A fabricator of stainless pipework and small frames welds by hand and cannot find enough welders. It wants a robotic arc welding cell with a positioner, ready to run: arm, welding set, controls and work holding. One operator loads it from the front. The customer's bay is fenced on its other three sides, clear of the arm's sweep.

The first job is a tee of 154 mm stainless tube weighing 8 kg. Its run is 385 mm long, and its branch ends 390 mm from the run's axis. Other work is held by one end, or between two turning faces. The cell works two shifts indoors among spatter and grinding dust. The customer's torches fit an ISO 9409-1-63-4-M6 flange.

The maker is a machine builder. It has machining, sheet metal, welding, gear cutting, moulding and printing in house or nearby, and it can buy from foundries, forges, extruders, electronics assemblers and the automation trade.

| Target or limit | Value |
|---|---|
| Volume | 30 cells a year |
| Build cost | €70,000 at most |
| Load on arm's flange | 10 kg, centred within 100 mm of it |
| Load on positioner's table | 500 kg, centred up to 100 mm from its face and 100 mm off its axis |
| Load on second turning face | 60 kg, same offsets |
| Work between faces | 0.9 to 1.2 m long, 500 mm across; length reset with hand tools |
| Height of turning axis | 0.9 to 1.25 m |
| Seams | turned to lie flat under the torch |
| Repeatability at the wire tip | 0.3 mm |
| Welding current | 250 A at 60% duty |
| Supply | 3 x 400 V and 3 x 230 V, 25 A each |
| Floor plot, arm parked | 4 x 3 m |
| Mass without work | 1,300 kg |
| Safety | ISO 10218-2; open side to ISO 13855 |

# The design

**What the work asks of the arm**

A far reach is a seam on round 500 mm work, 45° forward of its top, at the far end of a 1.2 m piece, with the torch leaning out at 45°. The wire tip is 466 mm below the wrist centre. With the arm behind the work, the wrist then lies 1,534 mm from the shoulder. Links of 790 and 1,040 mm with a 250 mm elbow offset give 790 + √(1,040² + 250²) = 1,860 mm. An arm of the 1.4 m class, with the same 150 mm shoulder offset, has only 1,250 mm.

**Where everything stands**

| Choice | Taken | Alternative, and why it loses |
|---|---|---|
| Arm's footing | Its own pedestal behind the frame | On the frame: the arm's reactions would shake the work |
| Turning the work | Two-axis positioner plus a single-axis rotator | One turning axis: it cannot also tip a tee's curved seam flat |
| Tilting cradle | Held at both ends | Held at one end: 500 kg acts up to 323 mm beyond the reducer, a further 1.6 kN·m on its bearings |
| Frame | Slotted aluminium profile | Welded steel: heavier, and it needs machining for the guides |

At the shoulder drive's peak, 3.1 kN·m plus about 2.5 kN of inertia force at 0.95 m puts some 5.5 kN·m into the floor. I design for 6. The pedestal tube, 324 x 10 mm, sees 6 kN·m / 751 cm³ = 8 MPa, so its anchors matter more than its wall. Their hold in the customer's concrete has still to be worked out.

The rotator's wall is 30 mm thick. On a sole no deeper than that, its full load would pull about 60 x 9.81 x 0.176 / 0.015 = 7 kN on two M10 screws. Two feet beside the motor therefore carry the sole back to 80 mm. The second pair of screws there, 65 mm from the front edge, would even alone take only 60 x 9.81 x 0.176 / 0.065 = 1.6 kN.

The controls and welding set stand in a rack behind the frame's right end, and the arm parks along the frame. This keeps the plot shallow.

**Resetting the length**

Both stands ride on profile guides and are clamped to the rails by lock plates, with eight hexagon-head screws a stand. The faces can stand about 0.76 to 1.44 m apart before the lock plates meet the foot brackets or a carriage meets its stop. Both turning axes are 1,087 mm above the floor. Work 500 mm across clears the positioner's stand top by 100 mm.

**Nine axes from five motor sizes**

Cost decides this. The table turns on the waist's complete drive, the tilt axis uses the shoulder's motor, and the rotator uses the elbow's.

| Axis | Rated torque, N·m | Needed, N·m |
|---|---|---|
| J1 waist | 8 x 110.25 x 0.85 = 750 | Acceleration only |
| J2 shoulder | 12 x 120 x 0.85 = 1,224 | About 950, arm level, from estimated masses |
| J3 elbow | 4 x 105 x 0.85 = 357 | About 260, likewise |
| J4 roll | 0.64 x 70 x 0.8 = 36 | About 21 |
| J5 bend | 0.45 x 78.4 x 0.8 = 28 | 10 kg at 200 mm, plus the wrist: 21 |
| J6 turn | 0.45 x 56.5 x 0.8 = 20 | 10 kg at 100 mm: 10 |
| P1 tilt | 12 x 174 x 0.85 = 1,775 | 500 kg at 276 mm, plus about 80 for the table: 1,435 |
| P2 table | 8 x 110.25 x 0.85 = 750 | 500 kg at 100 mm: 490 |
| R1 rotator | 4 x 81 x 0.85 = 275 | 60 kg at 100 mm: 59 |

The six large axes have bought cycloidal reducers, sealed and with their own main bearings. Those of J1, P1 and P2 are hollow, and cables pass through the first two. Their motors stand beside them and drive through a 24:72 spur pair.

The wrist needs a free way for the torch cable, so J4 turns on a hollow spindle in a preloaded bearing pair. Two 40 mm motors inside the forearm drive J5 and J6 through hypoid sets. J6 ends in an 18:66 spur pair, and backlash there reaches the tool undiminished: 0.06 mm at 33 mm radius is 0.08 mm at the wire tip, 42 mm off the axis.

**Keeping welding current out of the bearings**

Each faceplate sits on a 4 mm phenolic disc, its screws run in insulating bushes, and a sprung brush takes the current from its back. The tee is strapped to a bare brass saddle, and a jumper leads from there to the faceplate. A rotary coupling in the cradle's far trunnion carries the return past the tilt axis untwisted. At 250 A and 60% duty the 50 mm² cable heats as at 250 x √0.6 = 194 A; it is rated 285 A.

**Materials and processes at 30 a year**

Thirty sets do not repay dies or moulds. Castings are poured in sand with 3 mm of stock on most machined faces.

| Pieces | Material | Process |
|---|---|---|
| Frame, stands, rack, fixture bars | Aluminium 6063-T6 | Slotted profile, sawn |
| Pedestal | Mild steel S235 | Laser-cut plate and sawn tube, MAG welded |
| Base, turret, bed, cradle, trunnion stand, rotator body | Cast iron | Sand-cast, milled |
| Upper arm, elbow, forearm, wrist castings | Aluminium A356 | Sand-cast, T6, milled |
| Motor covers on the arm | Aluminium A356 | Sand-cast, drilled |
| Positioner covers, cable tray | Mild steel S235 | Laser-cut, folded |
| Gear cases in the arm | Aluminium 6061-T6 | Cut from plate, milled |
| Spur gears | 16MnCr5 | Hobbed, case-hardened, bore ground |
| Spindle, hub, tool flange, trunnion | 42CrMo4 | Turned, journals ground |
| Stand tops, faceplates | Mild steel S235 | Laser-cut, drilled; faceplates also milled |

Iron serves where mass stands still or near its axis. The links beyond the turret are aluminium, because an iron upper arm would weigh about 2.7 times as much and load the shoulder with it. The upper arm's wall is 7 mm and the forearm's 5 mm. At both ends of the upper arm an alloy steel ring spreads the screw heads' load. The covers I make are metal, since spatter reaches them.

Bought parts include motors with brakes and absolute encoders, reducers, hypoid and bevel sets, bearings, guides, controller, welding set, feeder, torch and light curtain. At 17 kVA the welding set draws 17,000 / (√3 x 400) = 24.5 A, so the supply allows none larger.

**Cables that twist**

Arm cables rise through the 54 mm bore of the J1 drive. They hang loose over 530 mm for 170° each way; those through P1 have 635 mm for 135°. The large motors have single wires there, which bear twist better than one thick cable. Outside the arm a silicone and glass sleeve covers them. The hose package climbs outside, with free loops at shoulder and elbow.

**Building and servicing it**

1. Splice and level the frame, then fit the guides and both stands.
2. Anchor the pedestal. Join turret, J1 drive and base on the bench and hoist them on.
3. Add the shoulder drive, upper arm, elbow with forearm, and the bench-built wrist.
4. Bolt the cradle to the tilt reducer before both enter the bed. The trunnion stand finds its place on the trunnion, in a self-aligning bearing, and is shimmed and dowelled there.
5. Add the table's drive and faceplate, then fixture, rotator, rack, posts and outer cables.

A forearm hatch reaches the wrist motors' plugs. Most gear chambers have fill and drain plugs.

**Check against the brief**

Five changes that safety needs, longer post arms, presence sensing, fence panels, an arc screen and fume extraction, are not yet in the model below, and each of them holds up its release.

| Target | Verdict |
|---|---|
| 10 kg on flange | Motor torque met on every axis; gears, bearings and stiffness to be tested |
| 500 kg on table | Motor torque met, 1,435 of 1,775 N·m; reducers, guides and frame to be tested |
| 60 kg on rotator | Motor torque met; reducer and footing to be tested |
| Work size | Met: 0.76 to 1.44 m, 500 mm across; cable slack after a move to be tested |
| Axis height | Met: 1.087 m |
| Seams flat | To be tested with the tee |
| 0.3 mm repeatability | To be tested |
| 250 A at 60% | Met on the ratings of welding set (300 A at 60%), torch (350 A) and return cable (285 A against 194 A); brushes, rotary coupling, hose package, feeder, torch cable and saddle contact to be tested |
| Supply | Met: 24.5 A and 20 A |
| Plot | About 3.2 x 2.4 m as drawn; depth to be checked once the longer post arms are set |
| Mass | Estimated 1,100 kg; to be weighed |
| Safety | Missed: the curtain stands too close when the torch leans out, and one can walk in past its posts or stand unseen behind it, and nothing screens the arc or draws off its fume; the space limit and the rest to be tested |
| €70,000 | Not costed; shared drives, sand castings and sawn profile serve it, but the sum has to be drawn up from suppliers' prices before release |
| Torch flange | Met: four M6 on 63 mm, 40 mm pilot, 6 mm pin |
| Two shifts, spatter and dust | Not shown: life of reducers, gears, bearings and twisting cables to be worked out, seals and covers to be tested |

Weak spots:

- With the torch leaning out at 45°, the wrist centre comes within about 170 mm of the curtain, at the positioner's end. At a hand speed of 2 m/s that leaves 0.09 s to standstill, before any allowance for the curtain's resolution. From full speed J1 needs about three times that: 120 kg·m² (estimated) x 3.9 rad/s / 1,875 N·m peak = 0.25 s. The posts need longer arms.
- Between curtain and frame one can stand unseen, all the more with longer post arms. Safety-rated presence sensing behind the curtain must bar a restart while anyone is there. Its kind and field have to be worked out with the post arms.
- Stretched out to the front, the wrist centre would get 150 + 1,860 = 2,010 mm from J1's axis, but the curtain stands only about 1,590 mm from it. The controller is therefore bought with a safety-rated space limit, set to keep arm and torch behind the curtain. The length of the post arms has to be worked out from that limit and the measured stopping time.
- With the torch stretched out as well, side fences clear of the sweep stand at least 2 x (2,010 + 466) mm = 4.95 m apart, the curtain's posts only 2.73 m. Fixed panels must carry the fence on to each post; their widths have to be worked out from the customer's fence and the longer post arms. The space limit is set to keep arm and torch behind them too.
- With the tee turned to the underside, it meets the edge of the stand top within a few degrees below level. The controller therefore needs a tilt limit for each fixture and table angle; the model has only the axis's full range so far.
- The curtain lets the arc's glare through to the operator, and nothing draws off the fume of stainless steel. The open side needs a screen that still lets work be loaded, and the cell needs extraction; whether the customer's bay has any must be asked.

design.py (build123d, millimetres) builds the pieces and their assembly, and ends with product, the parts list, where each made piece names the folder of its shop programs. Its other words: bodies: what moves as one, the first standing still; joins: how the copies of a body hold; joints: a tree, each at 0 in the pose drawn; couples: gears, screws, belts and cables; cables: drawn only; order: each copy with the way it comes from, and how far; show: about six seconds of the product at work; yearly: how many are made in a year; spec: the ratings, loads, sizes and flows of such a product; drives: what moves each axis; tools: tool points with their payload; harnesses: wires and cables with their ends, holds and runs, cut to length; tolerances: datums, sizes and fits that matter, by piece. Part 1 of 6:

FILE: design.py
"""Robotic arc welding cell: six-axis arm, tilt-rotate positioner and rotator on a slotted frame."""

import functools
import math
from bisect import bisect
from collections import defaultdict, namedtuple
from contextlib import contextmanager
from itertools import accumulate

from build123d import *


# ---------------------------------------------------------------- sizes: general
STOCK = 3  # machining stock on castings
TOOLING_D = 9  # holes by which a casting is clamped on the mill
LEAD = 0.5  # lead-in chamfer of bores and shaft ends
PRESS = {12: 0.02, 30: 0.03, 60: 0.05}  # interference of a hub on a shaft up to that diameter; to 30 it is pressed on cold on the bench, above that it goes on at 150 C
SEAT = 0.01  # interference of a bearing's ring on its seat (k5, N7)
PILOT = 0.08  # play of a spigot in its pilot bore
PLUG = 0.09  # by which a plug or seal is over its bore
BOND = 0.02  # play of a keyed hub on a motor's shaft or a reducer's sleeve, filled with retaining compound
KEYWAYS = {8: (3, 1.4), 11: (4, 1.8), 16: (5, 2.3), 22: (6, 2.8), 76: (6, 2.8)}  # DIN 6885: width, and depth in the hub; a reducer's thin sleeve takes a small key
SHIM_T = 1  # nominal; the sheet is chosen on assembly
DOWEL_L, DIAMOND_PLAY = 20, 0.06  # by which a diamond pin's head is under its hole
SHEET_T, CORNER_GAP, RELIEF = 2, 0.3, 2.5  # folded covers: their bends have an inside radius of one thickness
COVER_WALL, SHOULDER_COVER_WALL, EAR_T, EAR_SINK = 4, 4.5, 6, 11.3  # cast covers, held by countersunk M5 screws
PITCHES = {3: 0.5, 4: 0.7, 5: 0.8, 6: 1, 8: 1.25, 10: 1.5, 12: 1.75, 16: 2}
TAP_DRILLS = {3: 2.5, 4: 3.3, 5: 4.2, 6: 5, 8: 6.8, 10: 8.5, 12: 10.2, 16: 14}
CLEAR = {3: 3.4, 4: 4.5, 5: 5.5, 6: 6.6, 8: 9, 10: 11, 12: 13.5, 16: 17.5}
HEADS = {3: 5.5, 4: 7, 5: 8.5, 6: 10, 8: 13, 10: 16, 12: 18, 16: 24}  # ISO 4762
KEYS = {3: 2.5, 4: 3, 5: 4, 6: 5, 8: 6, 10: 8, 12: 10, 16: 14}

# ---------------------------------------------------------------- sizes: frame (45 series profile, slot 10)
GRID = 45
SLOT, LIP, SLOT_DEEP, CORE_BORE = 10, 4.5, 13.5, 10.2
END_TAP = 30  # M12 in the core bores
FRAME_L, FRAME_W = 2930, 780
RAIL_Z = 95
RAIL_TOP = RAIL_Z + 2 * GRID
RAIL_YS = (GRID, FRAME_W - GRID)
CROSS_L = FRAME_W - 4 * GRID
CROSS_MEMBERS = ((122.5, -1), (1277.5, 1), (1642.5, -1), (FRAME_L - GRID / 2, -1))  # x, and the side of its brackets
SPLICE_OUTER, SPLICE_INNER, SPLICE_T = 180, 110, 8
FOOT_XS = (195, 1180, 1712, 2733)
FOOT_Z, FOOT_OUT, FOOT_REACH, FOOT_WALL = 75, 58, 100, 12
PAD_D, PAD_H, PAD_FLOOR, PAD_EAR, PAD_EAR_T = 80, 16, 12, 76, 5
PAD_ANCHORS, SPOT_FACE = ((62, -27), (62, 27)), 2
BRACKET, BRACKET_W, BRACKET_WALL, BRACKET_TOE = 88, 86, 8, 12
SMALL_BRACKET, SMALL_HOLE = 42, GRID / 2
GUIDE_X, GUIDE_L, GUIDE_PITCH, GUIDE_H = 1570, 2460, 60, 30  # size 20 profile guide, screwed down at every second hole
GUIDE_STOP = (24, 44, 20)  # as wide as a carriage
CARRIAGE_HOLES = (36, 32)
CARRIAGE_PLATE_T = 10
STAND_Z = RAIL_TOP + GUIDE_H + CARRIAGE_PLATE_T
TOP_T = 16
Stand = namedtuple("Stand", "x length top middle")
TILT_STAND = Stand(450, 645, 721, 522.5)
ROTATOR_STAND = Stand(2280, 405, 1009, 647.5)
CABLE_TRAY_W, CABLE_TRAY_SIDE, CABLE_TRAY_APRON, CABLE_TRAY_FRONT = 118, 35, 213, (163, 45)  # on the middle rails of the tilt stand
CABLE_TRAY_SCREWS = ((98, GRID / 2), (198, 1.5 * GRID), (98, FRAME_W - GRID / 2))
LOCK_Z, LOCK_H, LOCK_T, LOCK_SCREW_Z = 138, 168, 8, 260

# ---------------------------------------------------------------- sizes: posts and rack
POSTS, POST_H = ((70, -235), (2803, -410)), 1575
POST_ARM_Z = RAIL_Z + GRID / 2
CURTAIN_Z, CURTAIN_L, CURTAIN_W, CURTAIN_D, CURTAIN_GAP = 110, 1555, 46, 40, 10
CURTAIN_TABS = (235, 1520)
HOOK_Z, HOOK_W, HOOK_T, HOOK_OUT = 1463, 36, 4, 57
PENDANT_Z, PENDANT_T, PENDANT_BAR, PENDANT_GRIP = 1167, 44, 14, 30
PENDANT_REST_Z, PENDANT_REST_W = 1392, 170
DESK_Z, DESK_TILT, DESK_ARM = 885, 35, 140
BUTTON_BOX = (216, 70, 48)
BUTTON_XS, STOP_X = (-64, -23, 18), 62
RACK_GAP, RACK_SPACER_D = 35, 25  # the rotator stand's lock plates and their screws pass between frame and rack
CONTROLLER = (335, 470, 420)
RACK_XS, RACK_YS = (2482.5, FRAME_L - GRID / 2), (FRAME_W + RACK_GAP + GRID / 2, FRAME_W + RACK_GAP + CONTROLLER[1] - GRID / 2)
RACK_TOP, RACK_SHELF = 975, 225
CABINET_STRAP_XS, CABINET_STRAP_ZS, CABINET_STRAP_T = (-143, -290), (35, 80), 4  # from the controller's door and its underside
WELDER, WELDER_OVERHANG, WELDER_EAR_T = (570, 300, 655), 40, 5
WELDER_BASE, WELDER_SEAM, WELDER_ROOF, WELDER_BEZEL = 38, (213, 227), 590, 46  # its cooling unit lies under the seam

# ---------------------------------------------------------------- sizes: bought drive units
Motor = namedtuple("Motor", "name frame length pilot circle screw shaft reach torque watts grams")  # torque and watts at 3000 rpm
MOTOR_130L = Motor("Large motor", 130, 212, 110, 145, 8, 22, 43, 12, 3750, 11500)
MOTOR_130 = Motor("Waist motor", 130, 185, 110, 145, 8, 22, 43, 8, 2500, 9000)
MOTOR_90 = Motor("Elbow motor", 90, 158, 80, 100, 6, 16, 35, 4, 1250, 4300)
MOTOR_60 = Motor("Roll motor", 60, 112, 50, 70, 5, 11, 18, 0.64, 200, 1500)
MOTOR_40 = Motor("Wrist motor", 40, 98, 30, 46, 4, 8, 18, 0.45, 150, 700)
Reducer = namedtuple("Reducer", "name d length pilot circle screw carrier out_pilot out_circle out_screw ratio grams")
REDUCER_WAIST = Reducer("Hollow reducer", 225, 57, 180, 203, 10, 176, 100, 140, 12, 36.75, 17000)
REDUCER_TILT = Reducer("Tilt reducer", 272, 75, 220, 250, 10, 220, 100, 176, 12, 58, 29000)
REDUCER_SHOULDER = Reducer("Shoulder reducer", 222, 75, 170, 198, 10, 172, 80, 128, 12, 120, 15000)
REDUCER_ELBOW = Reducer("Elbow reducer", 160, 60, 122, 143, 6, 126, 60, 94, 10, 105, 6300)
REDUCER_ROTATOR = Reducer("Rotator reducer", 120, 57, 90, 106, 5, 92, 40, 68, 8, 81, 3900)
SPIGOT = 6
THROUGH_BOLT_Z = 14.5  # the tilt reducer's carrier is bolted through from its input side; the heads lie this deep
OIL_PORTS = [(0, -60), (0, 60)]  # fill and drain of a hollow drive's spur stage
HOUSING_T = 50  # wall that holds a hollow drive's spur stage
TUBE_D, TUBE_BORE, SLEEVE_D = 60, 54, 80
WHEEL_SEAT_D, WHEEL_SHOULDER_Z = 76, -7  # a hollow reducer's sleeve ends in a keyed seat for its wheel
Pair = namedtuple("Pair", "module pinion wheel width")
MAIN_PAIR, ROLL_PAIR, WRIST_PAIR, FLANGE_PAIR = Pair(2, 24, 72, 16), Pair(1, 24, 48, 10), Pair(1, 20, 28, 10), Pair(1, 18, 66, 8)
BACKLASH = 0.03  # of the module, off each wheel
ROLL_HYPOID, BEND_HYPOID, TURN_HYPOID = 35, 56, 11
EFFICIENCY, HYPOID_EFFICIENCY = 0.85, 0.8
Bearing = namedtuple("Bearing", "name bore d width label grams")
BALL_6900 = Bearing("Bearing 6900", 10, 22, 6, "BEARING 6900", 9)
BALL_71900 = Bearing("Pinion bearing", 10, 22, 6, "angular contact ball bearing 71900, 10 x 22 x 6, matched back to back", 9)
BALL_6002 = Bearing("Bearing 6002", 15, 32, 9, "BEARING 6002", 30)
BALL_2210 = Bearing("Trunnion bearing", 50, 90, 23, "self-aligning ball bearing 2210-2RS, 50 x 90 x 23", 570)
NEEDLE = Bearing("Needle bearing", 14, 20, 12, "drawn-cup needle bearing HK1412, 14 x 20 x 12", 10)
BALL_ROLL = Bearing("Spindle bearing", 80, 100, 10, "thin section bearing 80 x 100 x 10, angular contact, matched back to back for light preload", 150)
BALL_BEND = Bearing("Wrist bearing", 60, 78, 10, "thin section bearing 60 x 78 x 10, four-point", 105)
ROLLER_FLANGE = Bearing("Flange bearing", 50, 80, 13, "sealed cross roller ring, bore 50, 80 across, 13 wide, 20.9 kN", 270)
Keeper = namedtuple("Keeper", "d bore t")  # holds a bearing's outer ring against the thrust of the teeth
ROLL_KEEPER, WRIST_KEEPER, CROSS_KEEPER, SPINDLE_KEEPER = Keeper(60, 26, 4), Keeper(37, 18, 3), Keeper(55, 18, 2), Keeper(124, 93, 4)
ROLL_SHIM, WRIST_SHIM = (22, 31.8, 0.5), (16, 21.75, 1)  # DIN 988; chosen on assembly to set the pinion's depth of mesh
SEAL_TUBE, SEAL_ROLL, SEAL_BEND, SEAL_FLANGE = (60, 80, 8), (90, 110, 8), (66, 76, 4), (56, 70, 6)
SEAL_BUSH, SEAL_STEM = (52, 60, 7), (30, 37, 4)  # close the J4 and J6 gear chambers toward the cable way

# ---------------------------------------------------------------- sizes: arm (x forward, y to its left, from the base's underside)
ARM_X, ARM_Y = 1450, 1265
J1_RANGE, J2_RANGE, J3_RANGE = (-80, 260), (-100, 160), (-195, 75)
OVERRUN = 2  # degrees from the ends of J2's and J3's ranges to their stops
PEDESTAL_H, PEDESTAL_FOOT, PEDESTAL_TOP, PEDESTAL_T, PEDESTAL_D, PEDESTAL_WALL = 425, 460, 360, 20, 324, 10
GUSSET_W, GUSSET_H, GUSSET_T = 130, 260, 10
ANCHOR_CIRCLE = 404
BASE_W, BASE_FOOT, BASE_H, BASE_BOLTS, BASE_R, BASE_TOP_R, BASE_WALL, BASE_ROOF = 343, 20, 245, 296, 168, 146, 9, 24
PANEL_X, PANEL_Z, PANEL_W, PANEL_H, PANEL_T = -174, 132, 150, 190, 5
TURRET_Z = BASE_H + REDUCER_WAIST.length
DECK_RADII = (240, 192, 167, 160, 168, 186, 172, 186, 166, 158, 154, 176)  # the turret's deck, at every 30 degrees from its nose
BOWL_R, BOWL_ROWS = 119, ((0, 0), (10, 0.3), (22, 0.64), (34, 0.92), (43, 1), (50, 0.96))  # the bowl under it: height, and share of the way from its foot to the deck's rim
BASE_DOWELS = [(152, -108), (-152, 108)]
STOP_PIN_R, STOP_BLOCK_R, STOP_ANGLE = 132, 150, 0  # J1's stop pin on the base; the turret's block meets it just beyond either end of the range
STOP_H, STOP_W, STOP_SUNK = 44, 20, 10  # the block sits in a slot, whose walls take the blow
STOP_PIN_H, STOP_PIN_SCREWS, STOP_COLLAR_PLAY = 28, {12: 40, 16: 35}, 1  # a stop pin is a screw on a collar as wide as its head, in a polyurethane sleeve: M12 for J1, M16 for J2 and J3
WAIST_SLEEVE_D, BUFFER_D, STOP_SLEEVE_D = 25, 48, 30  # the sleeves of J1, J2 and J3
SLEEVE_STRETCH = 0.7  # by which their bores are under the pin
SHOULDER_X, SHOULDER_Z = 150, 525
UPPER_ARM, ELBOW_OFFSET, FOREARM, FLANGE_OUT = 790, 250, 1040, 100
LINK_Y = -103  # plane in which the upper arm meets both reducers
SHOULDER_WALL, ELBOW_WALL, HUB_FLOOR, CLAMP_RING_T = 40, 35, 20, 5
CORE_HOLES, CORE_HOLE_D = (293, 461, 629), 36
BUFFER_Z, ELBOW_STOP_R, LUG_Y = 222, 98, -97  # the stop pins on the upper arm, from J2 and from J3, and the outer face of the lugs that they meet
ARM_WALL = 7
UPPER_ARM_ROWS = [(-116, -116, 116, -188, -107, 6, -147), (30, -114, 114, -190, -107, 6, -147), (120, -98, 100, -198, -107, 6, -147), (200, -77, 79, -204, -107, 7, -147), (300, -72, 72, -206, -107, 8, -147),
                  (600, -68, 68, -206, -107, 8, -147), (700, -75, 75, -197, -107, 7, -147), (775, -86, 86, -186, -107, 6, -147), (878, -88, 88, -184, -107, 6, -147)]
ARM_PAD, ARM_PAD_SCREWS = (495, 595, 56), ((512, 0), (578, 0))
BARREL_BACK, BARREL_FRONT, BARREL_R = 105, 230, 98
ROLL_CHAMBER, ROLL_GEAR_X, ROLL_PINION = 160, 146, (134, 35)
GEAR_CASE_T, GEAR_POCKET, ROLL_CASE_Z = 20, 14, 132
ROLL_MOTOR_ANGLE = 45
ROLL_CASE_SCREWS, ROLL_CASE_DOWELS = ((110, 90), (168, 8), (206, 8), (206, 90)), ((187, 8), (110, 74))
TRAY_Z, TRAY_T, TRAY_XS, TRAY_W, TRAY_H = 142, 4, (-290, 15), 184, 30
TRAY_SCREWS = [(x, y) for x in (-42, -2) for y in (-62, -4)]
TRAY_SIDE_SCREWS = [(x, 127) for x in (-2, -51, -178)]
FEEDER_X, FEEDER = -178, (240, 176, 235)
FEEDER_SCREWS = [(FEEDER_X + x, y) for x in (-90, 40) for y in (-55, 55)]
SPOOL_AT, SPOOL_D, SPOOL_W = (-140, 215, 560), 335, 128
SPOOL_SCREWS, SPOOL_FOOT_SCREWS, SPOOL_T = 60, ((-85, 108), (-35, 108)), 6
ROOT_X, ROOT_D, ROOT_T, ROOT_CIRCLE, ROOT_SPIGOT = 244, 140, 14, 124, 76
FOREARM_END, FOREARM_WALL = FOREARM - 220, 5
FOREARM_ROWS = [(ROOT_X + 8, 50, 50, 50, 29, 29), (430, 46, 62, 50, 26, 26), (690, 32, 142, 50, 22, 10), (FOREARM_END, 32, 142, 50, 22, 10)]  # x, left, right, half height, left and right chamfer
HATCH, HATCH_AT, HATCH_T = (140, 90), (646, -41), 3  # under the wrist motors' plugs
WRIST_BACK = FOREARM_END + GEAR_CASE_T - FOREARM  # from the wrist centre, as all that follow
WRIST_SCREWS = ((-134, 36), (-134, -36), (-36, 38), (-36, -38), (18, -20))
WRIST_DOWELS = ((-134, 6), (-12, -38))  # through housing, gear case and forearm
TORCH_WAY = [(-20, 70), (-20, 6, 16), (15, 6, 16), (15, 26, 3), (50, 26), (50, 70)]  # y, z: the open scoop in which the torch cable leaves the forearm
PRONG_ROWS = [(-190, 32, 142, 50, 22, 10), (-172, 14, 137, 48, 22, 11), (-150, -30, 130, 45, 19, 12), (-120, -60, 126, 42, 15, 12), (-80, -71, 124, 42, 13, 12), (-40, -74, 123, 45, 12, 12), (-8, -74.5, 122.5, 49, 12, 12)]
BEND_PINION, TURN_PINION = (-101, 18), (-107, -13)  # y, z
WRIST_MOTOR_Z = 20.5
PRONG_IN, PRONG_OUT, PRONG_R = -70, -124, 52
CHEEK_IN, CHEEK_OUT, CHEEK_R = -22, -62, 31
MITRE_D, MITRE_BACK, MITRE_ROOM = 30, 23, 32  # module 1.5; its hub ends this far from the apex
RING_D, RING_TOP, RING_BOTTOM, SWIVEL_D, SWIVEL_SCREWS = 100, -38, -67, 40, ((-27, 0), (27, 0))
HUB_SPIGOT, HUB_NOSE, HUB_CIRCLE, SEAL_RING_CIRCLE, RETAINER_CIRCLE = 36, 32, 46, 91, 90
TOOL_D, TOOL_CIRCLE, TOOL_PILOT, TOOL_PIN, TOOL_PIN_DEEP = 80, 63, 40, 6, 7  # ISO 9409-1-63-4-M6

# ---------------------------------------------------------------- sizes: positioner (from the tilt axis), fixture and rotator
CENTRE_Y, CENTRE_Z = 388, 1087
TILT_X = TILT_STAND.x + TILT_STAND.length / 2
BED_Z = TILT_STAND.top + TOP_T - CENTRE_Z
SUPPORT_IN, SUPPORT_R, BED_WALL, BED_H = 298, 143, 22, 76
BED_FOOT, BED_FOOT_H = (240, 200, 312), 44
BED_BOLTS = [(x * 205, y * (256 + d)) for x in (-1, 1) for y in (-1, 1) for d in (-24, 24)]
STAND_FOOT_Z, STAND_BOLTS = BED_Z + 110, [(x, SUPPORT_IN - 10) for x in (-110, -45, 45, 110)]
STAND_DOWELS = [(x, SUPPORT_IN - 10) for x in (-78, 78)]  # opened and reamed in stand and bed together, once the stand is in line
CRADLE_BACK, CRADLE_FRONT, CRADLE_HALF, CRADLE_LOW, CRADLE_TOP, CRADLE_FAR, CRADLE_WALL, CRADLE_CHEEK = -26, 77, 122, -118, 178, 232, 10, 30
CRADLE_NEAR, CHEEK_D, BOSS_D, BOSS_T = REDUCER_TILT.length - SUPPORT_IN, REDUCER_TILT.carrier + 4, 144, 22  # its arms end in a cheek at the reducer and a boss at the trunnion
CRADLE_COVER, COVER_FOOT = (100, -100, 176, 146), 20  # half width, bottom, top, depth
GUARD_HALF, GUARD_FLOOR, GUARD_FRONT, GUARD_SCREWS = 100, -212, 126, ((-45, -109), (45, -109))
TILT_COVER, TILT_COVER_CUT, TILT_COVER_SLANT, TILT_DUCT = (78, -200, 75, 232), 12, (100, 33), (-112, 56, 124)  # half width, bottom, top, depth; the slant's depth and angle; the duct's side, top and depth
BED_EARTH = (112, -275)
TILT_COVER_TOP, TILT_COVER_NEAR, TILT_COVER_FAR = [(-40, 95), (0, 95), (40, 95)], [(94, 40), (94, -40), (88, -140)], [(-122, -140), (-122, 4)]
TILT_COVER_SCREWS = TILT_COVER_TOP + TILT_COVER_NEAR + TILT_COVER_FAR
TERMINAL_BOX, TERMINAL_SCREWS = (-78, SUPPORT_R, BED_Z + 5, -200, 120), ((120, -191), (-87, -225), (-87, -320))  # x, x, z, z, depth
BUSH_WALL, HEAD_DROP = 1.5, 1  # a faceplate's screws are insulated, and lie below the face so that no fixture touches them
INSULATOR_T, TABLE_D, TABLE_T, TABLE_CIRCLE, TABLE_ANGLE = 4, 500, 20, 452, -53
SKIM, INSULATOR_HUB, INSULATOR_WALL = 0.5, 6, 3.5  # a faceplate's back is skimmed for the brush; the insulator's hub centres it and covers the reducer's spigot
BRUSH_L, BRUSH_SCREWS, BRUSH_TERMINAL = REDUCER_WAIST.length + INSULATOR_T, 24, (0, 24, 46)
TABLE_BRUSH_R, ROTATOR_BRUSH_R = 130, 76
FIXTURE_Y, FIXTURE_XS, FIXTURE_L, FIXTURE_POST = 10, (-205, 225), 605, 120  # its frame lies this far off the table's axis; the near and the far bar
PIPE_D, PIPE_W, PIPE_Z, SADDLE_T = 154, 215, 255, 20  # the tee turns beyond the edge of the stand's top
BRANCH_X, BRANCH_END, RUN_ENDS = 10, 645, (-140, 245)
JAW, JAW_HOLE, JAW_Z = (80, 44, 20), 25, 127
FIXTURE_BRACKET_XS = (-160, -50, 50, 160)
END_PLATE_T, FIXTURE_SPACER = 6, 30
OUTER_BAR = (FIXTURE_XS[0] + GRID / 2 + FIXTURE_SPACER + END_PLATE_T, FIXTURE_XS[1] - GRID / 2 - END_PLATE_T)
SHELF_T, SHELF_W, SHELF_R, SHELF_Y, SHELF_END, SHELF_BRACKETS = 8, 76, 10, 78, -104, 42  # the support of the run's near end, between two brackets this far from the run
SADDLE_X, SADDLE_Y, SADDLE_STUDS, STUD_L, STUD_IN = -120, 116, 24, 80, 14
STRAP_T, STRAP_W, STRAP_R, STRAP_EAR = 3, 20, 4, 10  # its ears lie this far under the pipe's axis
JUMPER_Y, JUMPER_ANGLE = 65, 60  # where the welding return leaves the contact saddle and meets the faceplate
ROTATOR_X, ROTATOR_T, ROTATOR_SOLE, ROTATOR_D, ROTATOR_PLATE_T, ROTATOR_BOLT = 2325, 30, 80, 380, 15, 84
HOOD_X, HOOD_L, HOOD_R, HOOD_T, HOOD_FLANGE = 2302, 300, 103, 2, 28
HOOD_SCREWS = [(x, y * (HOOD_R + 16)) for x in (38, HOOD_L - 38) for y in (-1, 1)]


# ---------------------------------------------------------------- features, used inside BuildPart
Feature = namedtuple("Feature", "kind at spots d depth more")
history = []  # the features in the order in which they were modelled; the programs are written from it


def seat(origin, out, along=None):
    """A face's plane: z points out of the metal."""
    return Plane(origin, x_dir=along or ((0, 1, 0) if abs(out[0]) == 1 else (1, 0, 0)), z_dir=out)


def behind(at, thickness, spot=(0, 0), turn=0):
    """The plane on the other side of a wall."""
    return Plane(at.location * Pos(*spot, -thickness) * Rot(0, 0, turn) * Rot(180, 0, 0))


def moved(at, x=0, y=0, z=0):
    return Plane(at.location * Pos(x, y, z))


def polar(r, angle):
    return r * math.cos(math.radians(angle)), r * math.sin(math.radians(angle))


def circle(d, count, start=0):
    return [polar(d / 2, start + 360 * k / count) for k in range(count)]


def corners(w, h):
    return [(x * w / 2, y * h / 2) for x, y in ((1, 1), (-1, 1), (-1, -1), (1, -1))]


def mirrored(spots):
    return [(x, -y) for x, y in spots]


def octagon(left, right, half, left_cut, right_cut):
    side = [(left, half - left_cut), (left - left_cut, half), (right_cut - right, half), (-right, half - right_cut)]
    return side + [(x, -y) for x, y in side[::-1]]


def outline(points, radius=0):
    """A sketch from corner points (x, y) or (x, y, radius)."""
    turn = sum(a[0] * b[1] - b[0] * a[1] for a, b in zip(points, [*points[1:], points[0]]))
    with BuildSketch() as sketch:
        Polygon(*[p[:2] for p in points[::1 if turn > 0 else -1]], align=None)
        for p in points:
            if r := p[2] if len(p) > 2 else radius:
                fillet(sketch.vertices().sort_by_distance((p[0], p[1], 0))[0], r)
    return sketch.sketch


def prism(shape, z0, z1, at=Plane.XY, radius=0, mode=Mode.ADD, taper=0):
    sketch = outline(shape, radius) if isinstance(shape, list) else shape
    extrude(sketch.moved(moved(at, z=z0).location), amount=abs(z1 - z0), dir=at.z_dir * (1 if z1 > z0 else -1), taper=taper, mode=mode)


def block(x0, x1, y0, y1, z0, z1, radius=0, at=Plane.XY, mode=Mode.ADD, taper=0):
    prism([(x0, y0), (x1, y0), (x1, y1), (x0, y1)], z0, z1, at, radius, mode, taper)


def turned(profile, at=Plane.XY, spots=((0, 0),), mode=Mode.ADD):
    """Revolves the corner points (r, z) about z at each spot."""
    history.append(Feature("turned" if mode == Mode.ADD else "hollow", at, spots, 2 * max(p[0] for p in profile), 0, profile))
    solid = Solid.revolve((Plane.XZ * outline(profile)).face(), 360, Axis.Z)
    add([solid.moved(moved(at, *spot).location) for spot in spots], mode=mode)


def rod(d, z0, z1, at=Plane.XY, spots=((0, 0),), bore=0, mode=Mode.ADD):
    turned([(bore / 2, z0), (d / 2, z0), (d / 2, z1), (bore / 2, z1)], at, spots, mode)


def hollow(d, z0, z1, at=Plane.XY, spots=((0, 0),)):
    rod(d, z0, z1, at, spots, mode=Mode.SUBTRACT)


def bar(d, points):
    """A round bar through points, ball-ended at its bends."""
    for a, b in zip(points, points[1:]):
        rod(d, 0, (Vector(b) - Vector(a)).length, Plane(a, z_dir=Vector(b) - Vector(a)))
    with Locations(*points[1:-1]):
        Sphere(d / 2 + 0.2)


def lofted(sections, at=Plane.XY, mode=Mode.ADD, ruled=True):
    """Lofts (z, sketch) pairs."""
    loft([sketch.moved(moved(at, z=z).location).face() for z, sketch in sections], ruled=ruled, mode=mode)


def faced(at, d, spot=(0, 0), free=False):
    """A machined face, round or of a (width, height); free: nothing near stands higher."""
    with BuildSketch() as patch:
        Rectangle(*d) if isinstance(d, tuple) else Circle(d / 2)
    prism(patch.sketch, 0, STOCK + 1, moved(at, *spot), mode=Mode.SUBTRACT)
    history.append(Feature("faced", at, [spot], d, 0, free))


def bored(at, d, depth, spot=(0, 0), start=0, fit=False):
    """A round recess from start to depth below the face; a fit has a lead-in."""
    mouth = [(d / 2, -start - LEAD), (d / 2 + LEAD, -start)] if fit else [(d / 2, -start)]
    turned([(0, -depth), (d / 2, -depth), *mouth, (0, -start)], at, [spot], Mode.SUBTRACT)
    history[-1] = Feature("bored", at, [spot], d, depth, (start, fit))


def drilled(at, spots, d, depth, sink=0):
    """Drilled to depth at the full diameter; sink: a 90 degree countersink of that diameter."""
    mouth = [(d / 2, (d - sink) / 2), (sink / 2, 0)] if sink else [(d / 2, 0)]
    turned([(0, -depth), (d / 2, -depth), *mouth, (0, 0)], at, spots, Mode.SUBTRACT)
    history[-1] = Feature("drilled", at, spots, d, depth, sink)


def reamed(at, spots, d, depth, start):
    """Reamed from start to depth, at the end of a wider bore; the flat drill before it goes 0.6 deeper."""
    r = round(d - 0.2, 1) / 2
    turned([(0, -depth - 0.6), (r, -depth - 0.6), (r, -depth), (d / 2, -depth), (d / 2, -start), (0, -start)], at, spots, Mode.SUBTRACT)
    history[-1] = Feature("reamed", at, spots, d, depth, (start, False))


def pinned(at, spots, d, depth):
    """A dowel's hole, reamed H7."""
    hollow(d, -depth, 0, at, spots)
    history[-1] = Feature("pinned", at, spots, d, depth, 0)


def marked(piece):
    """Its zero marks: those of two links stand in line at the zero of the axis between them."""
    for at in ZERO_MARKS[piece]:
        hollow(3, -1.5, 0, at)
        history[-1] = Feature("marked", at, [(0, 0)], 3, 1.5, 0)


def tapped(at, spots, m, depth, through=False):
    """Metric coarse thread; a blind one is drilled three pitches deeper."""
    core, deep = TAP_DRILLS[m] / 2, depth + 3 * PITCHES[m]
    foot = [(0, -depth)] if through else [(0, -deep - 0.36 * core), (core, -deep), (core, -depth)]
    turned([*foot, (m / 2, -depth), (m / 2, 0), (0, 0)], at, spots, Mode.SUBTRACT)
    history[-1] = Feature("tapped", at, spots, m, depth, through)


def teeth(module, count):
    """Involute spur teeth, 20 degrees, one of them on +x."""
    pitch, tip, root = module * count / 2, module * (count / 2 + 1), module * (count / 2 - 1.25)
    base = pitch * math.cos(math.radians(20))
    unroll = lambda r: math.degrees(math.sqrt(max((r / base) ** 2 - 1, 0)) - math.acos(min(base / r, 1)))
    half = lambda r: 90 / count - math.degrees(BACKLASH * module / 2 / pitch) + unroll(pitch) - unroll(r)
    low = max(base, root + 0.3 * module)
    foot = half(low) + math.degrees(0.14 * module / root)
    edges = []
    for k in range(count):
        a = 360 * k / count
        rise, fall = ([polar(r, a + side * half(r)) for r in (low, (low + tip) / 2, tip)] for side in (-1, 1))
        edges += [Edge.make_line(polar(root, a - foot), rise[0]), Edge.make_three_point_arc(*rise), Edge.make_line(rise[2], fall[2]), Edge.make_three_point_arc(*fall[::-1]),
                  Edge.make_line(fall[0], polar(root, a + foot)), Edge.make_line(polar(root, a + foot), polar(root, a + 360 / count - foot))]
    return Face(Wire(edges))


def hub_bore(shaft):
    return shaft - next(tight for size, tight in PRESS.items() if shaft <= size)


def keyway(shaft, z0, z1):
    """On +x."""
    width, depth = KEYWAYS[shaft]
    block(0, shaft / 2 + depth, -width / 2, width / 2, z0, z1, mode=Mode.SUBTRACT)


def centres(pair):
    return pair.module * (pair.pinion + pair.wheel) / 2


def bent(path, thickness, radius, y0, y1, at=Plane.XZ):
    """A strip folded along the path (its middle line), from y0 to y1 across."""
    with BuildSketch() as sketch:
        with BuildLine():
            FilletPolyline(*path, radius=radius + thickness / 2)
        trace(line_width=thickness)
    prism(sketch.sketch, y0, y1, at)
    history.append(Feature("bent", at, path, thickness, radius, (y0, y1)))


def panel(at, shape, thickness, radius):
    """The leg of a folded sheet that stays flat; its underside lies on at, and radius is that of its bends."""
    prism(shape, 0, thickness, at)
    history.append(leg := Feature("panel", at, shape, thickness, radius, None))
    return leg


def flange(leg, a, b, angle, shape, radius=0):
    """Folds a leg on at the edge from a to b, to the left of it, upward for a positive angle. shape: its length, or its outline with x along that edge and y from the end of the bend."""
    t, r, along = leg.d, radius or leg.depth, Vector(b) - Vector(a)
    edge, pivot = Pos(*a) * Rot(0, 0, math.degrees(math.atan2(along.Y, along.X))), Pos(0, 0, t + r if angle > 0 else -r)
    start = leg.at.location * edge
    section = (start * Plane.XZ.location * outline([(0, 0), (along.length, 0), (along.length, t), (0, t)])).face()
    add(Solid.revolve(section, abs(angle), Axis((start * pivot).position, Plane(start).x_dir * math.copysign(1, angle))))
    at = Plane(start * pivot * Rot(angle, 0, 0) * pivot.inverse())
    shape = shape if isinstance(shape, list) else [(0, 0), (along.length, 0), (along.length, shape), (0, shape)]
    prism(shape, 0, t, at)
    history.append(new := Feature("flange", at, shape, t, leg.depth, (leg, edge, along.length, angle, r)))
    return new


def setback(angle, outer=2 * SHEET_T):
    """From the sharp corner to where a bend of that outer radius begins."""
    return outer * math.tan(math.radians(angle / 2))


def widened(width, length, by, left=True, right=True):
    """A flange that reaches out past its bend, and so closes the corner of a box."""
    return [(0, 0), (width, 0), *[(width + by, by)] * right, (width + by * right, length), (-by * left, length), *[(-by, by)] * left]


def relieved(x0, x1, y, depth=2 * SHEET_T):
    """Points of an edge that runs along x at y, round a tab that is folded from x0 to x1."""
    return [(x0 - RELIEF, y), (x0 - RELIEF, y + depth + 1.5, 1), (x0, y + depth + 1.5, 1), (x0, y + depth), (x1, y + depth), (x1, y + depth + 1.5, 1), (x1 + RELIEF, y + depth + 1.5, 1), (x1 + RELIEF, y)]


# ---------------------------------------------------------------- sculpted bodies
def section(x, y0, y1, z0, z1, n, mid, slope):
    """The outline across X at x: y0 to y1 wide at height mid, z0 to z1 high; n: 2 an ellipse, 6 nearly square. Both halves lean in from mid by slope, the draft."""
    y, half, edges = (y0 + y1) / 2, (y1 - y0) / 2, []
    for high in (z1 - mid, z0 - mid):
        lean = min(slope * abs(high), 0.6 * half)
        turns = [k * math.pi / 400 for k in range(401)]
        rise = [abs(math.sin(t)) ** (2 / n) if 0 < k < 400 else 0 for k, t in enumerate(turns)]
        fine = [Vector(x, y + (half - lean * r) * math.copysign(abs(math.cos(t)) ** (2 / n), math.cos(t)), mid + high * r) for t, r in zip(turns, rise)]
        run = [0, *accumulate((b - a).length for a, b in zip(fine, fine[1:]))]
        spots = [(bisect(run, s := run[-1] * k / 12) - 1, s) for k in range(1, 12)]
        points = [fine[0], *(fine[i] + (fine[i + 1] - fine[i]) * ((s - run[i]) / (run[i + 1] - run[i])) for i, s in spots), fine[-1]]
        ways = [Vector(0, -lean, way * high).normalized() * (run[-1] / 12) for way in (1, -1)]
        edges.append(Edge.make_spline(points, ways, parameters=list(range(13)), scale=False))
    return Wire(edges)


def barrel_end(row, depth):
    """Rows that close an end as a barrel about z."""
    x, y0, y1, z0, z1, n, mid = row
    y = (y0 + y1) / 2
    return [(x + depth * (1 - math.sqrt(1 - f * f)), y + (y0 - y) * f, y + (y1 - y) * f, *(mid + (z - mid) * (1 - (1 - f) ** 4 * 1.3) for z in (z0, z1)), n, mid)
            for f in (0.12, 0.2, 0.3, 0.4, 0.5, 0.6, 0.7, 0.8, 0.87, 0.93, 0.97, 0.99, 1)]


def even(rows, count):
    """Rows at even steps, on curves that pass through the given ones and never overshoot them."""
    steps = [math.hypot(b[0] - a[0], max(abs(v - u) for u, v in zip(a[1:5], b[1:5]))) for a, b in zip(rows, rows[1:])]
    rates = [[(v - u) / h for u, v in zip(a, b)] for a, b, h in zip(rows, rows[1:], steps)]
    slopes = [rates[0], *([2 * p * q / (p + q) if p * q > 0 else 0 for p, q in zip(a, b)] for a, b in zip(rates, rates[1:])), rates[-1]]
    out = []
    for i in range(count):
        s, k = i * sum(steps) / (count - 1), 0
        while k < len(steps) - 1 and s > steps[k]:
            s, k = s - steps[k], k + 1
        t, h = s / steps[k], steps[k]
        out.append([(1 + 2 * t) * (1 - t) ** 2 * a + t * (1 - t) ** 2 * h * p + t * t * (3 - 2 * t) * b + t * t * (t - 1) * h * q for a, b, p, q in zip(rows[k], rows[k + 1], slopes[k], slopes[k + 1])])
    return out


def sculpted(rows, count, draft=1.5):
    """A smooth solid along X through rows (x, y0, y1, z0, z1, n, mid)."""
    return Solid.make_loft([section(*row, math.tan(math.radians(draft))) for row in even(rows, count)])


def cup(shape, depth, wall, edge, taper=3):
    """A drafted cover, open at z = 0, with a rounded crown."""
    sketch = outline(shape)
    with BuildPart() as shell:
        for inset, mode in ((0, Mode.ADD), (wall, Mode.SUBTRACT)):
            with BuildPart(mode=mode) as skin:
                extrude(inset_sketch(sketch, inset), amount=depth - inset, taper=taper)
                fillet(skin.faces().sort_by(Axis.Z)[-1].edges(), edge - inset)
    return shell.part


def inset_sketch(sketch, by):
    return Face(sketch.face().outer_wire().offset_2d(-by)) if by else sketch.face()


# ---------------------------------------------------------------- standard parts
def key_socket(m, top, size=None):
    with BuildSketch() as hexagon:
        RegularPolygon((size or KEYS[m]) / 2, 6, major_radius=False)
    prism(hexagon.sketch, top, top - 0.45 * m, mode=Mode.SUBTRACT)


def make_screw(m, length):  # ISO 4762
    r = HEADS[m] / 2
    with BuildPart() as screw:
        turned([(0, -length), (m / 2, -length), (m / 2, 0), (r, 0), (r, 0.9 * m), (r - 0.1 * m, m), (0, m)])
        key_socket(m, m)
    return screw.part


def make_sunk_screw(m, length):  # ISO 10642
    with BuildPart() as screw:
        turned([(0, -length), (m / 2, -length), (m / 2, -0.62 * m), (1.12 * m, 0), (0, 0)])
        key_socket(m, 0, KEYS[m] - 1)
    return screw.part


def make_nut(m, across, high):  # ISO 4032
    with BuildPart() as nut:
        with BuildSketch():
            RegularPolygon(across / 2, 6, major_radius=False)
            Circle(m / 2, mode=Mode.SUBTRACT)
        extrude(amount=high)
    return nut.part


def make_dowel(d, length):  # ISO 2338, m6
    r, lead = (d + SEAT) / 2, d / 10
    with BuildPart() as dowel:
        turned([(0, 0), (r - lead, 0), (r, lead), (r, length - lead), (r - lead, length), (0, length)])
    return dowel.part


def make_diamond_pin(d, length, shank):
    """Above its m6 shank it has a sliding head, relieved to two lands toward +y and -y."""
    r, head, lead, land, waist = (d + SEAT) / 2, (d - DIAMOND_PLAY) / 2, d / 10, d / 10, d / 3
    with BuildPart() as pin:
        turned([(0, 0), (r - lead, 0), (r, lead), (r, shank), (head, shank), (head, length - lead), (head - lead, length), (0, length)])
        for side in (-1, 1):
            prism([(side * x, y) for x, y in ((land, d / 2), (waist, 0), (land, -d / 2), (d, -d / 2), (d, d / 2))], shank, length, mode=Mode.SUBTRACT)
    return pin.part


def make_slot_nut(m, holes=(0,)):  # for slot 10; its shoulders lie on z = 0
    with BuildPart() as nut:
        prism([(-7.5, 0), (-7.5, -5), (-5, -7.5), (5, -7.5), (7.5, -5), (7.5, 0), (4.85, 0), (4.85, 1.8), (-4.85, 1.8), (-4.85, 0)], holes[0] - 11, holes[-1] + 11, Plane.YZ)
        hollow(m, -8, 2, spots=[(x, 0) for x in holes])
    return nut.part


def make_ring(bearing, outer):
    gap = (bearing.d - bearing.bore) * 0.32
    with BuildPart() as ring:
        if outer:
            rod(bearing.d, 0, bearing.width, bore=bearing.bore + gap + 0.6)
        else:
            rod(bearing.bore + gap, 0, bearing.width, bore=bearing.bore)
    return ring.part


def make_needle_bearing():
    r, width = NEEDLE.d / 2, NEEDLE.width
    with BuildPart() as bearing:
        turned([(bore := NEEDLE.bore / 2 + 0.02, 0), (r - 0.7, 0), (r, 0.7), (r, width - 0.7), (r - 0.7, width), (bore, width)])
    return bearing.part


def make_seal(size):
    shaft, d, width = size[0], size[1] + PLUG, size[2]
    with BuildPart() as seal:
        turned([(shaft / 2, width / 2), (shaft / 2 + 1, 1), (shaft / 2 + 1, 0), (d / 2, 0), (d / 2, width), (d / 2 - 1.2, width), (d / 2 - 1.2, 1.5), (shaft / 2 + 2.2, 1.5), (shaft / 2 + 2, width - 1), (shaft / 2, width - 1)])
    return seal.part


# ---------------------------------------------------------------- servo motors: flange face on z = 0, shaft along +z, sockets on +x, or on the back up to frame 60
def motor_holes(motor):
    return circle(motor.circle, 2, 45) if motor.frame < 60 else circle(motor.circle, 4, 45)[:3 if motor.frame == 60 else 4]


def flange_t(motor):
    return 12 if motor.frame > 90 else 8 if motor.frame > 40 else 4


def cap_length(motor):
    return round(motor.length * 0.2)


def motor_sockets(motor):
    """Mouths of the power and the encoder socket, and the way they face."""
    if motor.frame > 60:
        return (motor.frame / 2 + 8, 0, cap_length(motor) + 22 - motor.length), (motor.frame * 0.34 + 8, 0, cap_length(motor) / 2 - motor.length), (1, 0, 0)
    return (0, -8, -motor.length), (0, 8, -motor.length), (0, 0, -1)


def make_motor_case(motor):
    half, back = motor.frame / 2, cap_length(motor) - motor.length
    cut = motor.frame - (motor.circle - HEADS[motor.screw] - 1) / math.sqrt(2)  # room for the screws
    with BuildPart() as case:
        block(-half, half, -half, half, -flange_t(motor), 0, radius=motor.frame / 12)
        prism(octagon(half, half, half, cut, cut), back, -flange_t(motor))
        rod(motor.pilot - PILOT / 2, 0, 2.5)
        hollow(CLEAR[motor.screw], -flange_t(motor), 0, spots=motor_holes(motor))
        hollow(motor.shaft + 0.2, -30, 3)
        if motor.frame > 60:
            rod(26, -12, 0, seat(motor_sockets(motor)[0], (1, 0, 0)))
    return case.part


def make_motor_shaft(motor):
    with BuildPart() as shaft:
        turned([(0, -29.8), (motor.shaft / 2, -29.8), (motor.shaft / 2, motor.reach - LEAD), (motor.shaft / 2 - LEAD, motor.reach), (0, motor.reach)])
        width, depth = KEYWAYS[motor.shaft]
        block(0, motor.shaft / 2 + depth - 0.2, (BOND - width) / 2, (width - BOND) / 2, 5, motor.reach - 1)  # its key
    return shaft.part


def make_motor_encoder(motor):
    r = motor.frame * (0.34 if motor.frame > 60 else 0.42)
    with BuildPart() as cap:
        turned([(0, -motor.length), (r, -motor.length, r / 6), (r, cap_length(motor) - motor.length), (0, cap_length(motor) - motor.length)])
        if motor.frame > 60:
            rod(16, -12, 0, seat(motor_sockets(motor)[1], (1, 0, 0)))
    return cap.part


# ---------------------------------------------------------------- cycloidal reducers: seat on z = 0, output toward +z
def is_hollow(reducer):
    return reducer in (REDUCER_WAIST, REDUCER_TILT)


def case_holes(reducer):
    return circle(reducer.circle, 12, 15)[1:-1] if reducer is REDUCER_TILT else circle(reducer.circle, 8, 22.5)


def carrier_holes(reducer):
    return circle(reducer.out_circle, 8 if reducer.d > 120 else 6, 22.5)


def case_dowels(reducer):
    """Their spots and their diameter."""
    return circle(reducer.circle, 1, 180), 8 if reducer.d > 200 else 5


def carrier_dowels(reducer):
    """The spigot centres the link, and one dowel sets its angle."""
    return circle(reducer.out_circle, 1, 90 if reducer.d > 120 else 52.5), reducer.out_screw - 2


def case_grip(reducer):
    return 40 - 1.5 * reducer.screw  # under the heads of its 40 mm screws


def input_size(reducer):
    return SLEEVE_D if is_hollow(reducer) else 32 if reducer.d > 200 else 26


def make_reducer_case(reducer):
    with BuildPart() as case:
        turned([(input_size(reducer) / 2 + 0.4, -SPIGOT), ((reducer.pilot - PILOT) / 2, -SPIGOT), ((reducer.pilot - PILOT) / 2, 0), (reducer.d / 2, 0), (reducer.d / 2, reducer.length - 2),
                (reducer.carrier / 2 + 0.2, reducer.length - 2), (reducer.carrier / 2 + 0.2, 2), (input_size(reducer) / 2 + 0.4, 2)])
        if reducer is REDUCER_TILT:
            hollow(reducer.screw, 0, 22, spots=case_holes(reducer))
            hollow(HEADS[reducer.out_screw] + 2, -SPIGOT, 2, spots=carrier_holes(reducer))
        else:
            hollow(CLEAR[reducer.screw], 0, reducer.length, spots=case_holes(reducer))
            hollow(HEADS[reducer.screw] + 1, case_grip(reducer), reducer.length, spots=case_holes(reducer))
        pinned(seat((0, 0, 0), (0, 0, -1)), *case_dowels(reducer), DOWEL_L / 2 + 1)
    return case.part


def make_reducer_carrier(reducer):
    with BuildPart() as carrier:
        rod(reducer.carrier, 2.2, reducer.length)
        rod(reducer.out_pilot - PILOT, reducer.length, reducer.length + SPIGOT + 2)
        hollow(input_size(reducer) + 0.4 + 6 * is_hollow(reducer), 0, 32.2)
        if is_hollow(reducer):
            rod(TUBE_D, 4 - HOUSING_T, 33)
            hollow(TUBE_BORE, -HOUSING_T, 100)
        if reducer is REDUCER_TILT:
            hollow(CLEAR[reducer.out_screw], 0, reducer.length, spots=carrier_holes(reducer))
            hollow(HEADS[reducer.out_screw] + 1, 0, THROUGH_BOLT_Z, spots=carrier_holes(reducer))
        else:
            hollow(reducer.out_screw, reducer.length - 22, reducer.length, spots=carrier_holes(reducer))
        pinned(Plane.XY.offset(reducer.length), *carrier_dowels(reducer), DOWEL_L / 2 + 1)
    return carrier.part


def make_reducer_input(reducer, motor=None, wall=0):
    with BuildPart() as gear:
        if is_hollow(reducer):
            end, (width, depth) = WHEEL_SHOULDER_Z - MAIN_PAIR.width - 1, KEYWAYS[WHEEL_SEAT_D]
            for d, z in ((WHEEL_SEAT_D, end), (SLEEVE_D, WHEEL_SHOULDER_Z), (SLEEVE_D + 6, 2.2)):
                rod(d, z, 32, bore=TUBE_D + 0.4)
            block(WHEEL_SEAT_D / 2 - 1, WHEEL_SEAT_D / 2 + depth - 0.2, (BOND - width) / 2, (width - BOND) / 2, end + 2, WHEEL_SHOULDER_Z - 1)  # its key
        else:
            rod(input_size(reducer), 6 - wall, 32)
            hollow(motor.shaft + BOND, -wall, motor.reach - wall)
            keyway(motor.shaft, -wall, motor.reach - wall)
    return gear.part


def cored_for(at, reducer, motor, wall):
    """Pads of stock and cored holes of a drive's seat, as cast."""
    rod(reducer.d + 4, -2, STOCK, at)
    side = motor.frame / 2 + 1
    block(-side, side, -side, side, -2, STOCK, 8, behind(at, wall, (centres(MAIN_PAIR) * is_hollow(reducer), 0)))
    if is_hollow(reducer):
        turned([(0, STOCK), (75, STOCK), (74, -24), (29, -24), (29, -wall - STOCK), (0, -wall - STOCK)], at, mode=Mode.SUBTRACT)
        hollow(50, -wall - STOCK, -5 - STOCK, at, [(centres(MAIN_PAIR), 0)])
    else:
        hollow(reducer.pilot / 2 - 6, -wall - STOCK, STOCK, at)

def seat_for(at, reducer, motor, wall):
    """The machined seats of a reducer and its motor, on the two sides of a wall."""
    faced(at, reducer.d + 6)
    bored(at, reducer.pilot, SPIGOT + 0.5, fit=True)
    back = behind(at, wall, (centres(MAIN_PAIR) * is_hollow(reducer), 0))
    faced(back, (motor.frame + 4, motor.frame + 4))
    bored(back, motor.pilot, 4, fit=True)
    if is_hollow(reducer):
        bored(at, 154, 27, start=SPIGOT + 0.5)
        bored(at, SEAL_TUBE[1], 27 + SEAL_TUBE[2], start=27, fit=True)
        bored(at, 64, wall, start=27 + SEAL_TUBE[2])
        bored(back, 56, wall - 5, start=4)
        tapped(behind(at, wall), OIL_PORTS, 8, wall - 27, through=True)
    if reducer is REDUCER_TILT:
        drilled(at, case_holes(reducer), CLEAR[reducer.screw], wall)
    else:
        tapped(at, case_holes(reducer), reducer.screw, 1.5 * reducer.screw + 2.5)
    pinned(at, *case_dowels(reducer), DOWEL_L / 2)
    tapped(back, motor_holes(motor), motor.screw, motor.screw + 8)


def output_face(at, reducer):
    return behind(at, -reducer.length)


def output_holes(reducer):
    return [(x, -y) for x, y in carrier_holes(reducer)]


def seat_on(at, reducer, wall, d, free=True):
    """The machined seat of a link on a reducer's carrier."""
    face = output_face(at, reducer)
    faced(face, d, free=free)
    bored(face, reducer.out_pilot, SPIGOT + 2.5, fit=True)
    if reducer is REDUCER_TILT:
        tapped(face, output_holes(reducer), reducer.out_screw, 22.5)
    else:
        drilled(face, output_holes(reducer), CLEAR[reducer.out_screw], wall)
    spots, dowel = carrier_dowels(reducer)
    pinned(face, mirrored(spots), dowel, DOWEL_L / 2)


def spur_gear(pair, count, bore, width):
    with BuildPart() as gear:
        prism(teeth(pair.module, count), 0, width)
        turned([(0, 0), (bore / 2 + LEAD, 0), (bore / 2, LEAD), (bore / 2, width), (0, width)], mode=Mode.SUBTRACT)
    return gear.part


def motor_pinion(pair, motor, width):
    with BuildPart() as pinion:
        add(spur_gear(pair, pair.pinion, motor.shaft + BOND, width))
        keyway(motor.shaft, 0, width)
    return pinion.part


# ---------------------------------------------------------------- frame: profiles along z from 0
@functools.cache
def profile_section(nx, ny):
    w, h = nx * GRID, ny * GRID
    groove = [(1, SLOT / 2), (-LIP, SLOT / 2), (-LIP, 10.5), (-10, 10.5), (-SLOT_DEEP, 7)]
    groove = outline(groove + [(x, -y) for x, y in groove[::-1]])
    web = [(-9, 0), (-9, 12), (-13, 16)]
    with BuildSketch() as sketch:
        RectangleRounded(w, h, 3)
        with GridLocations(GRID, GRID, nx, ny):
            Circle(CORE_BORE / 2, mode=Mode.SUBTRACT)
        with GridLocations(w - 12, h - 12, 2, 2):
            Rectangle(7, 7, mode=Mode.SUBTRACT)
        for turn, out, count in ((0, w, ny), (90, h, nx), (180, w, ny), (270, h, nx)):
            with Locations(*[Rot(0, 0, turn) * Pos(out / 2, (k - (count - 1) / 2) * GRID) for k in range(count)]):
                add(groove, mode=Mode.SUBTRACT)
        for turn, out, count in ((0, h, nx), (90, w, ny)):
            if count == 2:
                side = [(x, y + 3 - out / 2) for x, y in web]
                side += [(x, -y) for x, y in side[::-1]]
                add(outline(side + [(-x, y) for x, y in side[::-1]]), rotation=turn, mode=Mode.SUBTRACT)
    return sketch.sketch


def profile(nx, ny, length, tap_foot=False, tap_head=False, across_x=(), across_y=(), d=CLEAR[12]):
    cores = corners(GRID, GRID) if nx == ny == 2 else [(0, 0)]
    with BuildPart() as piece:
        prism(profile_section(nx, ny), 0, length)
        if tap_foot:
            tapped(seat((0, 0, 0), (0, 0, -1)), cores, 12, END_TAP)
        if tap_head:
            tapped(seat((0, 0, length), (0, 0, 1)), cores, 12, END_TAP)
        for way, holes in (((1, 0, 0), across_x), ((0, 1, 0), across_y)):
            for hole in holes:
                z, size = hole if isinstance(hole, tuple) else (hole, d)
                drilled(seat(Vector(way) * GRID / 2 + Vector(0, 0, z), way), [(0, 0)], size, GRID)
    return piece.part


def make_long_rail():
    return profile(2, 2, FRAME_L / 2)


def make_cross_rail():
    return profile(2, 1, CROSS_L)


def make_tilt_stand_leg():
    return profile(2, 2, TILT_STAND.top - STAND_Z, tap_head=True)


def make_tilt_stand_rail():
    return profile(2, 1, TILT_STAND.length - 4 * GRID)


def make_rotator_stand_leg():
    return profile(2, 2, ROTATOR_STAND.top - STAND_Z, tap_head=True)


def make_rotator_stand_rail():
    return profile(2, 1, ROTATOR_STAND.length - 4 * GRID)


def make_post():
    return profile(1, 1, POST_H, across_y=[POST_ARM_Z])


def make_left_post_arm():
    return profile(1, 1, -POSTS[0][1] - GRID / 2, tap_foot=True)


def make_right_post_arm():
    return profile(1, 1, -POSTS[1][1] - GRID / 2, tap_foot=True)


def make_desk_arm():
    return profile(1, 1, DESK_ARM, tap_foot=True, tap_head=True)


def make_rack_front_post():
    return profile(1, 1, RACK_TOP - RAIL_Z, across_x=[RACK_TOP - RAIL_Z - GRID / 2],
                   across_y=[(GRID / 2, CLEAR[8]), (1.5 * GRID, CLEAR[8]), RACK_SHELF - RAIL_Z - GRID / 2, RACK_TOP - RAIL_Z - 1.5 * GRID])


def make_rack_rear_post():
    return profile(1, 1, RACK_TOP, across_x=[RACK_TOP - GRID / 2, RACK_SHELF - 1.5 * GRID], across_y=[RACK_SHELF - GRID / 2, RACK_TOP - 1.5 * GRID])


def make_rack_rail():
    return profile(1, 1, RACK_XS[1] - RACK_XS[0] - GRID, True, True)


def make_rack_spacer():
    with BuildPart() as spacer:
        rod(RACK_SPACER_D, 0, RACK_GAP, bore=CLEAR[8])
    return spacer.part


def make_cabinet_strap():
    """From the top of the rack."""
    with BuildPart() as strap:
        block(-20, 20, 4 - GRID, CABINET_STRAP_ZS[1] + 25, 0, CABINET_STRAP_T, radius=3)
        hollow(CLEAR[8], 0, CABINET_STRAP_T, spots=[(0, -GRID / 2)])
        with BuildSketch():
            with Locations(*[(0, z) for z in CABINET_STRAP_ZS]):
                SlotOverall(30, CLEAR[8], rotation=90)
        extrude(amount=CABINET_STRAP_T, mode=Mode.SUBTRACT)
    return strap.part


def make_post_cap():
    with BuildPart() as cap:
        block(-GRID / 2, GRID / 2, -GRID / 2, GRID / 2, 0, 3, radius=3)
        rod(CORE_BORE + PLUG, -10, 0)
    return cap.part


def bracket(leg, width, holes):
    """A die-cast corner bracket: one leg on z = 0, one on x = 0."""
    with BuildPart() as piece:
        prism([(0, 0), (leg, 0), (leg, BRACKET_TOE), (BRACKET_TOE, leg), (0, leg)], -width / 2, width / 2, Plane.XZ)
        block(BRACKET_WALL, leg, 4 - width / 2, width / 2 - 4, BRACKET_WALL, leg, mode=Mode.SUBTRACT)
        hollow(CLEAR[8], 0, BRACKET_WALL, spots=holes)
        hollow(CLEAR[8], 0, BRACKET_WALL, Plane.YZ, [(y, x) for x, y in holes])
    return piece.part


def make_corner_bracket():
    return bracket(BRACKET, BRACKET_W, [(GRID, -GRID / 2), (GRID, GRID / 2)])


def make_small_bracket():
    return bracket(SMALL_BRACKET, SMALL_BRACKET, [(SMALL_HOLE, 0)])


def make_floor_bracket():
    return bracket(BRACKET, SMALL_BRACKET, [(GRID, 0)])


def make_bracket_cap():
    a, t = BRACKET, BRACKET_TOE
    with BuildPart() as cap:
        prism([(a, 1), (a + 2, 1), (a + 2, t + 1), (t + 1, a + 2), (1, a + 2), (1, a), (t, a), (a, t)], -BRACKET_W / 2, BRACKET_W / 2, Plane.XZ)
    return cap.part


def splice_holes(length):
    return corners(length - 50, GRID)


def splice_plate(length):
    with BuildPart() as plate:
        block(-length / 2, length / 2, 1 - GRID, GRID - 1, 0, SPLICE_T, radius=3)
        drilled(Plane.XY.offset(SPLICE_T), splice_holes(length), CLEAR[8], SPLICE_T, sink=18)
    return plate.part


def make_outer_splice():
    return splice_plate(SPLICE_OUTER)


def make_inner_splice():
    return splice_plate(SPLICE_INNER)


FOOT_BACK = seat((0, BRACKET_WALL, RAIL_Z + GRID - FOOT_Z), (0, 1, 0))


def foot_bracket_casting():
    """Back on y = 0, sole on z = 0."""
    top = RAIL_TOP - FOOT_Z - 6
    with BuildPart() as casting:
        prism([(0, 0), (FOOT_REACH, 0, 3), (FOOT_REACH, FOOT_WALL + 6, 4), (16, top, 4), (0, top)], -GRID, GRID, Plane.YZ)
        with BuildPart(mode=Mode.SUBTRACT) as pocket:
            block(9 - GRID, GRID - 9, BRACKET_WALL + SPOT_FACE, 2 * FOOT_REACH, FOOT_WALL, 2 * top)
            fillet(pocket.edges(), 4)
    return casting.part


def make_foot_bracket():
    with BuildPart() as piece:
        add(foot_bracket_casting())
        for spot in corners(GRID, GRID):
            bored(moved(FOOT_BACK, z=SPOT_FACE), 16, SPOT_FACE, spot)
        drilled(FOOT_BACK, corners(GRID, GRID), CLEAR[8], BRACKET_WALL)
        drilled(seat((0, FOOT_OUT, 0), (0, 0, -1)), [(0, 0)], CLEAR[16], FOOT_WALL)
    return piece.part


def make_levelling_foot():
    with BuildPart() as foot:
        turned([(0, 0), (30, 0), (30, 8), (24, 16), (11, 22), (11, 32), (8, 32), (8, 110), (0, 110)])
    return foot.part


def make_foot_pad():
    with BuildPart() as pad:
        prism([(0, -PAD_EAR / 2), (PAD_EAR, -PAD_EAR / 2, 4), (PAD_EAR, PAD_EAR / 2, 4), (0, PAD_EAR / 2)], 0, PAD_EAR_T)
        rod(PAD_D, 0, PAD_H)
        bored(Plane.XY.offset(PAD_H), 60.4, PAD_H - PAD_FLOOR, fit=True)
        drilled(Plane.XY.offset(PAD_EAR_T), PAD_ANCHORS, CLEAR[10], PAD_EAR_T)
    return pad.part


def guide_holes():
    return [(x, 0) for x in range((GUIDE_PITCH - GUIDE_L) // 2, GUIDE_L // 2, GUIDE_PITCH)]


def make_guide_rail():
    with BuildPart() as rail:
        prism([(-10, 0), (10, 0), (10, 6), (7.3, 9), (10, 13), (10, 17.5), (-10, 17.5), (-10, 13), (-7.3, 9), (-10, 6)], -GUIDE_L / 2, GUIDE_L / 2, Plane.YZ)
        hollow(6, 0, 18, spots=guide_holes())
        hollow(9.5, 9, 18, spots=guide_holes())
    return rail.part


def make_guide_carriage():
    with BuildPart() as carriage:
        prism([(-22, 4.6), (-10.03, 4.6), (-10.03, 6), (-7.33, 9), (-10.03, 13), (-10.03, 17.5), (10.03, 17.5), (10.03, 13), (7.33, 9), (10.03, 6), (10.03, 4.6), (22, 4.6), (22, GUIDE_H), (-22, GUIDE_H)], -38.75, 38.75, Plane.YZ)
        hollow(5, GUIDE_H - 8, GUIDE_H, spots=corners(*CARRIAGE_HOLES))
    return carriage.part


def make_guide_stop():
    length, width, high = GUIDE_STOP
    with BuildPart() as stop:
        block(-length / 2, length / 2, -width / 2, width / 2, 0, high, radius=2)
        drilled(Plane.XY.offset(high), [(0, 0)], CLEAR[8], high)
    return stop.part


def make_carriage_plate():
    top = Plane.XY.offset(CARRIAGE_PLATE_T)
    with BuildPart() as plate:
        block(-3 * GRID, 3 * GRID, -1.5 * GRID, GRID / 2 + 4, 0, CARRIAGE_PLATE_T, radius=3)  # the leg stands on its middle, over the carriage
        drilled(top, corners(*CARRIAGE_HOLES), CLEAR[5], CARRIAGE_PLATE_T, sink=11.3)
        tapped(top, [(-2 * GRID, -GRID), (2 * GRID, -GRID)], 8, CARRIAGE_PLATE_T, through=True)
    return plate.part


def lock_holes():
    return [(x, y + LOCK_SCREW_Z - LOCK_Z) for x, y in corners(GRID, GRID)], [(x, RAIL_TOP - GRID / 2 - LOCK_Z) for x in (-GRID / 2, GRID / 2)]


def make_lock_plate():
    with BuildPart() as plate:
        block(-GRID, GRID, 0, LOCK_H, 0, LOCK_T, radius=3)
        hollow(CLEAR[8], 0, LOCK_T, spots=sum(lock_holes(), []))
    return plate.part
